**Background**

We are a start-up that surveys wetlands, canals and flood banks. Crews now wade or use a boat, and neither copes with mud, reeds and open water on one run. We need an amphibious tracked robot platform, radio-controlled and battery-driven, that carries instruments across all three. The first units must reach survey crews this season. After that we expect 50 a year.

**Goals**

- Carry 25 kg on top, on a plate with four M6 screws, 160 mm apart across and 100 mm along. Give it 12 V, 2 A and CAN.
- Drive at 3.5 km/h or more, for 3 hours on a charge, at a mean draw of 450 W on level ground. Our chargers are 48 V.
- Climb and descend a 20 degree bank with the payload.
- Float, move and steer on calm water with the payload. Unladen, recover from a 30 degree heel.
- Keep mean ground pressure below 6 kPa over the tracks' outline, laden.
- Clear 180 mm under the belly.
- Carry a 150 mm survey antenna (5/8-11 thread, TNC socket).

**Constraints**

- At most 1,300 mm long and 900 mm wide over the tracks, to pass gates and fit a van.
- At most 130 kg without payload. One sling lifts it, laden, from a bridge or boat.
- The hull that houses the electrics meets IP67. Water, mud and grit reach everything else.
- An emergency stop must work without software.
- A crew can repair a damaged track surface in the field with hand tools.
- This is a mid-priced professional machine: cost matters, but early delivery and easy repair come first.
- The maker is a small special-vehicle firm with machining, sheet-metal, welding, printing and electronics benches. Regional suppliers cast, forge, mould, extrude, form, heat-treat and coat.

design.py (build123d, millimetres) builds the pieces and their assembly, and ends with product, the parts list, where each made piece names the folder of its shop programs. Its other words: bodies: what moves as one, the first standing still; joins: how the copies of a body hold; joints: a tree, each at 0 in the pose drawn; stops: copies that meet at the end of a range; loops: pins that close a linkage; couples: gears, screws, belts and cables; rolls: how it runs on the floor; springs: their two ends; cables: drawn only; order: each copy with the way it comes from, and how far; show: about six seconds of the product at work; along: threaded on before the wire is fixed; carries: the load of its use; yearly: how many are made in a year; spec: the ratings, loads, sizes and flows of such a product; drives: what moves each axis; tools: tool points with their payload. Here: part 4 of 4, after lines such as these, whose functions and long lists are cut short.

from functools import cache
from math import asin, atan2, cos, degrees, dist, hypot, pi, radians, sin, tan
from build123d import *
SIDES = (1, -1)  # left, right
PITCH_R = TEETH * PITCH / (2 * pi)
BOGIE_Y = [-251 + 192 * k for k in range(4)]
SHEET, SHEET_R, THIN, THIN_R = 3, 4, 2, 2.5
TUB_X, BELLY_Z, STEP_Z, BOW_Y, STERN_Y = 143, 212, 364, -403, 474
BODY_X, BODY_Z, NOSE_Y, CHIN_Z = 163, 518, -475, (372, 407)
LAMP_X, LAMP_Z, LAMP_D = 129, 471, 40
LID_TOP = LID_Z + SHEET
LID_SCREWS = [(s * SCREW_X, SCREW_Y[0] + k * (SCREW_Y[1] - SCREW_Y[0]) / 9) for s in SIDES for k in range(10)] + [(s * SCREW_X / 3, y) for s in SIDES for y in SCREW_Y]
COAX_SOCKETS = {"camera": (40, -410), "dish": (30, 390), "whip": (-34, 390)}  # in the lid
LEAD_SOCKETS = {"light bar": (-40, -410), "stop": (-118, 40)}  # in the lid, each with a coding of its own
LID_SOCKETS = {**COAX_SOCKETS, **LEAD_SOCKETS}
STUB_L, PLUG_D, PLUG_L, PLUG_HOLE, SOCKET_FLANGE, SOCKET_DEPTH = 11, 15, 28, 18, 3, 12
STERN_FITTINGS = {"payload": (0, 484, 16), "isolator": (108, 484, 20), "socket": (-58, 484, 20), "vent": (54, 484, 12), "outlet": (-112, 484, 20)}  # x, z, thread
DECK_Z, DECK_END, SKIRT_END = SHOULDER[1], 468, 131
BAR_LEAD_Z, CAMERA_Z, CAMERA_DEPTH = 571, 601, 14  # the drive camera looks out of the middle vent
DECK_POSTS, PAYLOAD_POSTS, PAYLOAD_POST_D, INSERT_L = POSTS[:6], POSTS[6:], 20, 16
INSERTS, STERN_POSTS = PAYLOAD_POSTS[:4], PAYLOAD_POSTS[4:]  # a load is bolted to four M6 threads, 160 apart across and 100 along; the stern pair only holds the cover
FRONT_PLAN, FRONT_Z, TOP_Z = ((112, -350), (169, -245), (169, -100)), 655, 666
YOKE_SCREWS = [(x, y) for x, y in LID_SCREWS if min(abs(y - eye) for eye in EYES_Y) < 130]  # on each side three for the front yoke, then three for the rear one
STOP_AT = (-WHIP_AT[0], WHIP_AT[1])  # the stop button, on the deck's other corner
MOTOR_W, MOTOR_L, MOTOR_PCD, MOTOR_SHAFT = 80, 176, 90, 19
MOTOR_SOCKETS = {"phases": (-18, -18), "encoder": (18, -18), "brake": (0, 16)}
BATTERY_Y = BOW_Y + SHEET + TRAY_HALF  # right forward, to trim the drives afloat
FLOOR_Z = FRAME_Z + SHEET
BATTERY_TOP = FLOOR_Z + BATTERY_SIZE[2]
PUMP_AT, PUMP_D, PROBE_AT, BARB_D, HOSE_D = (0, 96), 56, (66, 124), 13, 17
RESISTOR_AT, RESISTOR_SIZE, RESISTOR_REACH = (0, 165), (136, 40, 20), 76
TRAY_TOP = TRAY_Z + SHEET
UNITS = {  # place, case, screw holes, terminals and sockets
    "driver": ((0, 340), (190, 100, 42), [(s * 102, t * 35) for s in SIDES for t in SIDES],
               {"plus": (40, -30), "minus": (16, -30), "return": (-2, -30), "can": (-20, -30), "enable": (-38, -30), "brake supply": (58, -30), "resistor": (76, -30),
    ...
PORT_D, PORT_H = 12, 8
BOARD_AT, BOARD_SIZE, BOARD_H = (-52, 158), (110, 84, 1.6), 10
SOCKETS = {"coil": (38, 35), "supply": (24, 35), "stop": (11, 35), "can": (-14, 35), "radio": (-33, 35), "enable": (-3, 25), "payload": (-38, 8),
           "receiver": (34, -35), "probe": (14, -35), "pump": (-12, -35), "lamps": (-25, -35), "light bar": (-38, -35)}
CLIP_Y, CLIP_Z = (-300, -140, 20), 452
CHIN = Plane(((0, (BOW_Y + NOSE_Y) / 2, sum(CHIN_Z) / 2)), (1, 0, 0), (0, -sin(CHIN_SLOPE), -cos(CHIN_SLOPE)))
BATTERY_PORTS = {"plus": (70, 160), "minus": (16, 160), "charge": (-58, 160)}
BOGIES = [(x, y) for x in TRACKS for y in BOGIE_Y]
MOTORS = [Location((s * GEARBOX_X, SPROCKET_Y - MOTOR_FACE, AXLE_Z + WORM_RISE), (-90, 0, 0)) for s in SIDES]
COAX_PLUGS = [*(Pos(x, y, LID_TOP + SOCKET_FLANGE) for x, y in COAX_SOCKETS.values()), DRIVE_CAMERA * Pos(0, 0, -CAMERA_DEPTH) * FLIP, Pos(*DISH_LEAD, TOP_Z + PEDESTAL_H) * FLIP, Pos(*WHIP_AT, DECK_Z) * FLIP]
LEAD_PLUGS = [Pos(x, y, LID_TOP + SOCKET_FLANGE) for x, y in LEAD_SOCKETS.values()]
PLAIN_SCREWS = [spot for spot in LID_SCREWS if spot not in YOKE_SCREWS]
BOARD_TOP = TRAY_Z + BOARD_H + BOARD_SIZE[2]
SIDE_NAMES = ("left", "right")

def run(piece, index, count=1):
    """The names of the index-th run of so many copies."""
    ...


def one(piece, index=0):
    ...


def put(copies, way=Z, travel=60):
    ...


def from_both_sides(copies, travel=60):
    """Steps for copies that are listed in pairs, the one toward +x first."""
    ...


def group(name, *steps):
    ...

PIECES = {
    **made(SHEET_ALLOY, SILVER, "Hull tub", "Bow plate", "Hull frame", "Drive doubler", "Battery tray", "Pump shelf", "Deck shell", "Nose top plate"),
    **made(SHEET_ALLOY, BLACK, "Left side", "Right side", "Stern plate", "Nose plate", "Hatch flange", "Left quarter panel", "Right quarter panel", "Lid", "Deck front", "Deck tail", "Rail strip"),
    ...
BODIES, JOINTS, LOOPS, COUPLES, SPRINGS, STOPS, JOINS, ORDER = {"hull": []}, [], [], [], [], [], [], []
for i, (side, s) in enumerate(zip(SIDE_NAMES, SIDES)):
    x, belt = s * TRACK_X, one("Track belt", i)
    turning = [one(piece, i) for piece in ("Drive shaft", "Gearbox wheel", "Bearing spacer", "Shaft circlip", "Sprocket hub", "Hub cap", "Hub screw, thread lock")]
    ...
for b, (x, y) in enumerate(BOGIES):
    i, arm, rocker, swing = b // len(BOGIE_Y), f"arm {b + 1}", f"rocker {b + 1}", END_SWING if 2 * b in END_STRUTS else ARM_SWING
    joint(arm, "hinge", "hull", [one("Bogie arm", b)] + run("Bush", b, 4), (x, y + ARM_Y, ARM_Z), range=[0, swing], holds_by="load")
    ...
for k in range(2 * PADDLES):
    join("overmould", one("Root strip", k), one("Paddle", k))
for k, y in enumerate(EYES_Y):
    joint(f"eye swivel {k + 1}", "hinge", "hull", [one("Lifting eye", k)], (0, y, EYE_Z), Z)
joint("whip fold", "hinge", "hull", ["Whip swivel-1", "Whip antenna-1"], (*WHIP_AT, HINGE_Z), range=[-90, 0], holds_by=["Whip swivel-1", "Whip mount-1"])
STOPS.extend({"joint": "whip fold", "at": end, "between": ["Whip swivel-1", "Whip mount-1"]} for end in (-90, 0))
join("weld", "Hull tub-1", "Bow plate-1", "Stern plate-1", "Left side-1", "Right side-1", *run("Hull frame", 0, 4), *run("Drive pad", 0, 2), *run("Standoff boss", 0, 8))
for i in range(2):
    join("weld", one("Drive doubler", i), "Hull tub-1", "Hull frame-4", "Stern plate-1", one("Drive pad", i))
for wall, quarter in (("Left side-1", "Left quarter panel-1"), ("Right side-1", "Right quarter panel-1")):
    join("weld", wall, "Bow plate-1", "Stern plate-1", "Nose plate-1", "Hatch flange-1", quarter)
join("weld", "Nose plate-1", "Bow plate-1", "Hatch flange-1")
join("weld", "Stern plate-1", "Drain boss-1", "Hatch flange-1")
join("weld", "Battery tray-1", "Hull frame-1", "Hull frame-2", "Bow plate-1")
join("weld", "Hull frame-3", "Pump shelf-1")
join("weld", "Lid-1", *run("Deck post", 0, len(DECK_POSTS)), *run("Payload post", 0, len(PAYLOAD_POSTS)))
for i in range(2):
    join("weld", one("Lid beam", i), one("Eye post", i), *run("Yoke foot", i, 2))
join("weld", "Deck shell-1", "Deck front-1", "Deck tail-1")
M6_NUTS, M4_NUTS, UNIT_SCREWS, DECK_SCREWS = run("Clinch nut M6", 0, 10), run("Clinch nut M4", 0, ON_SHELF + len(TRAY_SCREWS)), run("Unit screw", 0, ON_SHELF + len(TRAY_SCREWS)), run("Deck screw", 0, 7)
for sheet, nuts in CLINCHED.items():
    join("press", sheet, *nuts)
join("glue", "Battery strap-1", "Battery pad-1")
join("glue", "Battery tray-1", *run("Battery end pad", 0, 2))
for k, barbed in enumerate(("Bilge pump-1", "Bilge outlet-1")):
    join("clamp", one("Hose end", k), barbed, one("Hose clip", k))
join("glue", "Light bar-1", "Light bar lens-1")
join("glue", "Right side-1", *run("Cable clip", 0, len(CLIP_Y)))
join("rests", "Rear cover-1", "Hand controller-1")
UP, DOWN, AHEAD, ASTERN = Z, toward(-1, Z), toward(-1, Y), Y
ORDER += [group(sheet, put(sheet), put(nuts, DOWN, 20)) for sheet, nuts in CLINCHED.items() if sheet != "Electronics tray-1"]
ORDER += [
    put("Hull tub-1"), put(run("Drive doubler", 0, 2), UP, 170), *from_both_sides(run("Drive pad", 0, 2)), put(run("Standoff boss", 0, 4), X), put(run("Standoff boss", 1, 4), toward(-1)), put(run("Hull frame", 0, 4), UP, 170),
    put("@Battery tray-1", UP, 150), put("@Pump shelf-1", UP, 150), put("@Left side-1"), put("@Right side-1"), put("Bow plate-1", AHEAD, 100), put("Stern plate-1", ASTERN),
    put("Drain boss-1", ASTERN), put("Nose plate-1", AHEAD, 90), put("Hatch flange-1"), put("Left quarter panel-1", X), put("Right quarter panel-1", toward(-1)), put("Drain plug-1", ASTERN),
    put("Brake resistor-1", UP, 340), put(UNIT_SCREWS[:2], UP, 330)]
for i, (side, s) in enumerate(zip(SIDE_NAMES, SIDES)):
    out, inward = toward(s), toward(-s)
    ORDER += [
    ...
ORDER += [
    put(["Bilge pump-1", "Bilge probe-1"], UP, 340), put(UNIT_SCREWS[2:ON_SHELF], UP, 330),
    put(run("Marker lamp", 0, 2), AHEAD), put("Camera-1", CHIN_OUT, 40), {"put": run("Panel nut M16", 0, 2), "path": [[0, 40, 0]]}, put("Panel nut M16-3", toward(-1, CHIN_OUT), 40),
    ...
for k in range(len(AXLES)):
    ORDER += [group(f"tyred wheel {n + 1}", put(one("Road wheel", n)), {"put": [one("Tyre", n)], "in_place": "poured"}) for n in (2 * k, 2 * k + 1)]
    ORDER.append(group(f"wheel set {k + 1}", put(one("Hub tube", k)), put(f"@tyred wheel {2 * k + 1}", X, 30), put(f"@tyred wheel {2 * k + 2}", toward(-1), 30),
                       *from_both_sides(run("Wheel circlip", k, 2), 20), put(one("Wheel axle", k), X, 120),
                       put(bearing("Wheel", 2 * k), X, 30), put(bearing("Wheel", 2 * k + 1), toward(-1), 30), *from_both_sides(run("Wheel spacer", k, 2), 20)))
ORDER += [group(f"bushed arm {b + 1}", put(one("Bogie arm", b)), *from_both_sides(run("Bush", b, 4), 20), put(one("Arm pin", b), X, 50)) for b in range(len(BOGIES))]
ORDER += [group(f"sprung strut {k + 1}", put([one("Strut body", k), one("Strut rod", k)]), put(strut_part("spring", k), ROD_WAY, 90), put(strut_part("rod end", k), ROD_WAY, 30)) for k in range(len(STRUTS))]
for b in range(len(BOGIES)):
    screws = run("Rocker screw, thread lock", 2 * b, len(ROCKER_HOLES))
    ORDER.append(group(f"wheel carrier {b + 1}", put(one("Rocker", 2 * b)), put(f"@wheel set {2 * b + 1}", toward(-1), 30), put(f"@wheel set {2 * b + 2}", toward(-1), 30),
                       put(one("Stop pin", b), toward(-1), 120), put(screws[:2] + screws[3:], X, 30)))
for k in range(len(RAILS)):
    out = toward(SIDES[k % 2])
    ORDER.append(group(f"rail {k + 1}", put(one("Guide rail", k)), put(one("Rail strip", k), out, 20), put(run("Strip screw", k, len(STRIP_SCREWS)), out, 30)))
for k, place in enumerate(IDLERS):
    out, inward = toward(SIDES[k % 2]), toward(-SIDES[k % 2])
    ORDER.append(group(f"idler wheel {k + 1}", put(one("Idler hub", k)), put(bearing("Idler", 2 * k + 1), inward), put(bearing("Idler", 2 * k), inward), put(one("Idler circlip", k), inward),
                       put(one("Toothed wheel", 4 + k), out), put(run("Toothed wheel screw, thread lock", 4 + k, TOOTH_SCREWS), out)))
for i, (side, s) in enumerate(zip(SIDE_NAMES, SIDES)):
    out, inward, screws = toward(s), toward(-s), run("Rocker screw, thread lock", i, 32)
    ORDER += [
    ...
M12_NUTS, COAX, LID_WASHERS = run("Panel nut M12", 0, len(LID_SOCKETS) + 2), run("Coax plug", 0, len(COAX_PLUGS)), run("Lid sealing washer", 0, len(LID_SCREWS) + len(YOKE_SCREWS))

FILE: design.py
ORDER += [
    group("lid", put("Lid-1"), put(run("Deck post", 0, len(DECK_POSTS)) + run("Payload post", 0, len(PAYLOAD_POSTS))),
          put(run("Coax socket", 0, len(COAX_SOCKETS)) + run("Lead socket", 0, len(LEAD_SOCKETS))), put(M12_NUTS[1:-1], DOWN)),
    *[group(f"yoke {i + 1}", put(one("Lid beam", i)), *from_both_sides(run("Yoke foot", i, 2)), put(one("Eye post", i))) for i in range(2)],
    put("Lid gasket-1"), put(run("Gasket spacer", 0, len(LID_SCREWS))), put("@lid"), put(LID_WASHERS[:len(LID_SCREWS)]), put(run("Lid screw, thread seal", 0, len(PLAIN_SCREWS))),
    put("@yoke 1", UP, 120), put("@yoke 2", UP, 120), put(LID_WASHERS[len(LID_SCREWS):]), put(run("Yoke screw, thread seal", 0, len(YOKE_SCREWS))), put(COAX[:3] + run("Lead plug", 0, len(LEAD_PLUGS))),
    group("deck", put("Deck shell-1"), put("Deck front-1", AHEAD), put("Deck tail-1", ASTERN), put(["Light bar-1", "Light bar lens-1"], AHEAD), put("Drive camera-1", AHEAD), put(M12_NUTS[-1], ASTERN), put("Nose bezel-1", AHEAD),
          put(run("Bezel screw", 0, 4) + DECK_SCREWS[:2] + [COAX[3]], ASTERN, 30), put(["Whip mount-1", "Whip swivel-1"]), put(["Emergency stop button-1", "Grommet-1"]),
          put(DECK_SCREWS[2:4] + ["Panel nut M22-1"], DOWN, 110), put(COAX[5], DOWN, 110)),
    put("@deck", UP, 200), put(["Nose riser-1", "Front cover-1", *run("Cover pillar", 0, len(PAYLOAD_POSTS))], UP, 70), put(["Nose top plate-1", "Front top plate-1"]), put(run("Nose screw", 0, 2) + run("Cover screw", 0, 4), UP, 70),
    group("dish", put("Satellite antenna-1"), put(COAX[4], DOWN), put("Antenna pedestal-1", DOWN), put("Antenna screw-1", DOWN)),
    group("rear cover", put("Rear cover-1"), put("@dish"), put(DECK_SCREWS[4:], DOWN, 90)),
    put("@rear cover", UP, 70), put(run("Payload insert", 0, len(INSERTS)) + run("Rear cover screw", 0, len(STERN_POSTS))), put(run("Lifting eye", 0, 2) + run("Eye bolt", 0, 2)), put("Whip antenna-1"),
    put(["Hand controller-1", "Controller stick-1", "Controller stick-2", "Controller button-1"])]


# Harness
def cable(d, colour, *corners):
    """Runs straight from corner to corner, and rounds each at a little over three diameters."""
    points = [Vector(corner) for corner in corners]
    ways = [(b - a).normalized() for a, b in zip(points, points[1:])]
    through = [(points[0], ways[0])]
    for corner, comes, leaves in zip(points[1:], ways, ways[1:]):
        reach = 3.3 * d * tan(radians(comes.get_angle(leaves)) / 2)
        through += [(corner - comes * reach, comes), (corner + leaves * reach, leaves)]
    return {"d": d, "finish": f"{colour} rubber", "through": [["hull", point, way] for point, way in (*through, (points[-1], ways[-1]))]}


def port(unit, name):
    (x, y), (_, _, height), _, ports = UNITS[unit]
    return x + ports[name][0], y + ports[name][1], TRAY_TOP + height + PORT_H


def socket(name):
    return BOARD_AT[0] + SOCKETS[name][0], BOARD_AT[1] + SOCKETS[name][1], BOARD_TOP + 7


def pole(name):
    return BATTERY_PORTS[name][0], BATTERY_Y + BATTERY_PORTS[name][1], BATTERY_TOP + PORT_H


def at_stern(name, depth, aside=0):
    return STERN_FITTINGS[name][0] + aside, STERN_Y - depth, STERN_FITTINGS[name][1]


def up_to(lane, end, *then):
    """From an upright terminal up to a lane, and on along it."""
    return [end, (*end[:2], lane), *[(x, y, lane) for x, y in then]]


def arch(lane, start, end, *by):
    return [*up_to(lane, start, *by), *up_to(lane, end)[::-1]]


def turn_back(x, other_x, y):
    """The end of a service loop. Those under and over the lid let lid, deck and rear cover be lifted far enough to be unplugged."""
    return (x, y), (other_x, y)


def under_lid(name):
    return *LID_SOCKETS[name], LID_TOP - SOCKET_DEPTH


def over_lid(name):
    return *LID_SOCKETS[name], LID_TOP + SOCKET_FLANGE + PLUG_L


def plug_end(index):
    return tuple((COAX_PLUGS[index] * Pos(0, 0, PLUG_L)).position)


def motor_lead(lead, s):
    x, y, z = (MOTORS[SIDES.index(s)] * Pos(*MOTOR_SOCKETS[lead], -MOTOR_L - PORT_H)).position
    return [(x, y, z), *arch(TOP_LANE, (x, RISING_Y, z), port("driver", (lead, s)))]


DECK_LANE, TOP_LANE, POWER_LANE, SIGNAL_LANE, RISING_Y, WALL_X = 574, 500, 484, 474, 85, SHEET - BODY_X + 5.5
CAMERA_BACK, LAMP_BACK = (Location(CHIN) * Pos(0, 0, -24)).position, NOSE_Y + 18
# Rails. 48 V: battery, 60 A fuse, isolator, contactor, driver; 10 mm2, 35 A rated and 80 A for seconds. Ahead of the contactor a tap feeds the converter through its 5 A fuse.
# 12 V: converter, 15 A, to the control board. Each branch has a resettable fuse of its own: radio with both cameras, payload socket (2 A), and the switched light bar (2 A), lamps, pump (2 A) and contactor coil.
# 5 V and 3.3 V: regulators on the board, for the satellite receiver, the CAN transceiver and the microcontroller.
# Each motor has three leads from its channel of the driver: phases (3 x 2.5 mm2, 19 A rated, 45 A peak), encoder with Hall sensors, and brake. CAN joins board and driver.
# The stop button has two break contacts. One drops the contactor, whose auxiliary contact feeds the brakes, so that they close whatever the driver's bus does; the other opens the driver's
# safe torque off. The brake resistor takes what the motors feed back without the battery. Radio and pump stay on. The bilge probe is an input of the board.
CABLES = [
    cable(7, "red", *arch(POWER_LANE - 12, pole("plus"), port("fuse", "in"))),
    cable(7, "red", *up_to(POWER_LANE, port("fuse", "out"), (113, 230)), at_stern("isolator", 39, 5)),
    cable(7, "red", *up_to(POWER_LANE, port("contactor", "in"), (103, 295)), at_stern("isolator", 39, -5)),
    cable(7, "red", *arch(POWER_LANE, port("contactor", "out"), port("driver", "plus"))),
    cable(7, "black", *arch(POWER_LANE, port("driver", "minus"), pole("minus"))),

    cable(6, "black", *up_to(TOP_LANE, pole("charge"), (pole("charge")[0], 380)), at_stern("socket", 50), at_stern("socket", 25)),
    cable(3, "red", *arch(SIGNAL_LANE, port("contactor", "tap"), port("converter", "plus"))),
    cable(3, "black", *arch(SIGNAL_LANE, port("converter", "minus"), port("driver", "return"))),
    cable(5, "red", *arch(SIGNAL_LANE - 8, port("converter", "out"), socket("supply"))),
    cable(4, "yellow", *arch(SIGNAL_LANE, socket("coil"), port("contactor", "coil"))),
    cable(4, "yellow", *arch(SIGNAL_LANE - 6, socket("stop"), under_lid("stop"), (-44, 168), (-74, 150), *turn_back(-74, LID_SOCKETS["stop"][0], -160))),
    cable(4, "yellow", *up_to(DECK_LANE - 14, (*STOP_AT, DECK_Z - 42), (STOP_AT[0], 360)), *up_to(DECK_LANE, over_lid("stop"), *turn_back(LID_SOCKETS["stop"][0], -146, -40), (-146, 300))[::-1]),
    cable(3, "yellow", *arch(SIGNAL_LANE + 5, socket("enable"), port("driver", "enable"), (-47, 215), (-38, 245))),
    cable(3, "red", *arch(SIGNAL_LANE, port("contactor", "auxiliary"), port("driver", "brake supply"), (49, 256))),
    cable(4, "orange", *up_to(FLOOR_Z + 45, (RESISTOR_AT[0] + 60, RESISTOR_AT[1], FLOOR_Z + RESISTOR_SIZE[2]), (104, 135), (104, RISING_Y)), *up_to(TOP_LANE - 8, port("driver", "resistor"), (104, 280), (104, RISING_Y))[::-1]),
    cable(4, "grey", *up_to(SIGNAL_LANE - 9, socket("payload"), (-116, 215), (-116, 385), (-40, 385)), at_stern("payload", 60), at_stern("payload", 20)),
    cable(4, "grey", *arch(SIGNAL_LANE, socket("can"), port("driver", "can"))),
    cable(4, "grey", *arch(CLIP_Z, socket("radio"), port("radio", "data"))),
    cable(4, "grey", *arch(CLIP_Z, socket("receiver"), port("receiver", "data"))),
    *[cable(d, colour, *motor_lead(lead, s)) for lead, d, colour in (("phases", 9, "orange"), ("encoder", 5, "green"), ("brake", 4, "black")) for s in SIDES],
    cable(5, "black", *arch(CLIP_Z - 6, socket("pump"), (PUMP_AT[0] + 4, PUMP_AT[1] - 20, FLOOR_Z + 55), (PUMP_AT[0] - 34, PUMP_AT[1] - 20))),
    cable(3, "grey", *up_to(CLIP_Z - 12, socket("probe"), (36, RISING_Y + 17)), *up_to(FLOOR_Z + 50, (*PROBE_AT, FLOOR_Z + 20), (36, RISING_Y + 17))[::-1]),
    cable(4, "black", *up_to(CLIP_Z + 6, socket("lamps"), (-95, 100), (WALL_X, 60), (WALL_X, -350)), (-LAMP_X - 3, -410, LAMP_Z), (-LAMP_X - 3, LAMP_BACK, LAMP_Z)),
    cable(4, "black", *[(x, y, LAMP_Z) for x, y in ((3 - LAMP_X, LAMP_BACK), (3 - LAMP_X, LAMP_BACK + 22), (LAMP_X, LAMP_BACK + 22), (LAMP_X, LAMP_BACK))]),
    cable(4, "grey", *up_to(CLIP_Z, port("radio", "video"), (WALL_X, 220), (WALL_X, -335), (0, -375)), CAMERA_BACK - CHIN.z_dir * 30, CAMERA_BACK),
    cable(5, "black", *arch(CLIP_Z - 6, socket("light bar"), under_lid("light bar"), (WALL_X, 75), (WALL_X, -370), (-110, -370), *turn_back(-110, LID_SOCKETS["light bar"][0], -130))),
    cable(5, "black", *up_to(DECK_LANE, over_lid("light bar"), *turn_back(LID_SOCKETS["light bar"][0], 0, -240)), (0, -420, BAR_LEAD_Z), (0, NOSE_Y, BAR_LEAD_Z)),
    cable(4, "grey", *arch(POWER_LANE - 12, port("radio", "drive video"), under_lid("camera"), (-135, 240), (-135, -200), (LID_SOCKETS["camera"][0], -260))),
    cable(4, "grey", *up_to(CAMERA_Z, over_lid("camera"), *turn_back(LID_SOCKETS["camera"][0], 0, -240)), plug_end(3)),
    cable(4, "black", *arch(TOP_LANE - 4, port("receiver", "antenna"), under_lid("dish"), *turn_back(LID_SOCKETS["dish"][0], 2, -90), (2, 300))),
    cable(4, "black", *arch(DECK_LANE, plug_end(4), over_lid("dish"), *turn_back(0, LID_SOCKETS["dish"][0], 225))),
    cable(4, "black", *up_to(SIGNAL_LANE - 14, port("radio", "antenna"), (-30, 222)), *up_to(TOP_LANE - 4, under_lid("whip"), *turn_back(LID_SOCKETS["whip"][0], -7, -90), (-7, 170))[::-1]),
    cable(4, "black", *arch(DECK_LANE, plug_end(5), over_lid("whip"), (55, 400), *turn_back(55, LID_SOCKETS["whip"][0], 205))),
    cable(HOSE_D, "white", *up_to(POWER_LANE, (PUMP_AT[0] - 12, PUMP_AT[1], FLOOR_Z + 71), (STERN_FITTINGS["outlet"][0], 200)), at_stern("outlet", 36)),  # bilge hose
]


def driven(left, right, seconds, **more):
    return {"move": {"left drive": degrees(left / PITCH_R), "right drive": degrees(right / PITCH_R), "roll": (left + right) / 2, **more}, "seconds": seconds, "steady": True}


SHOW = [{"light": True, "seconds": 0.4}, driven(300, 300, 1)]
for k in range(len(BOGIE_Y) + 1):
    bump = {f"{part} {b + 1}": value * (b % len(BOGIE_Y) == k) for b in range(len(BOGIES)) for part, value in (("arm", 16), ("rocker", -22))}
    SHOW.append(driven(450 + 150 * k, 450 + 150 * k, 0.5, **bump))
SHOW += [driven(1300, 800, 0.8), driven(250, -250, 1.6)]

product = {
    "name": "Amphibious tracked robot platform",
    "yearly": 50,
    "pieces": PIECES,
    "bodies": BODIES,
    "joins": JOINS,
    "joints": JOINTS,
    "loops": LOOPS,
    "couples": COUPLES,
    "springs": SPRINGS,
    "stops": STOPS,
    "drives": [{"joint": f"{side} drive", "by": [one("Motor", i), one("Motor rotor", i)], "rated": 28, "peak": 60, "speed": 1200, "brake": True} for i, side in enumerate(SIDE_NAMES)],
    # The load is bolted to the four inserts, with the hand controller taken off. Centred on them it keeps the trim afloat; all 25 kg are for calm water only.
    "tools": [{"on": "Rear cover-1", "at": (0, sum(y for _, y in INSERTS) / len(INSERTS), TOP_Z), "payload_kg": 25}],
    "cables": CABLES,
    "order": ORDER,
    "rolls": {"along": AHEAD, "wheels": []},  # it runs on its tracks, and no wheel meets the floor
    "show": SHOW,
    "carries": [{"on": ["Rear cover-1"], "newtons": 250}],
    # IP67 holds for the hull under its lid; the deck drains. Afloat it lies 3 degrees by the stern, and the upper paddles dip 26 empty and 70 laden.
    "spec": {"grams": 100000, "size": [1150, 800, 1310], "volts": 48, "watts": 450, "run_hours": 3, "ip": 67, "use": "vehicle, outdoor, wet"},
}
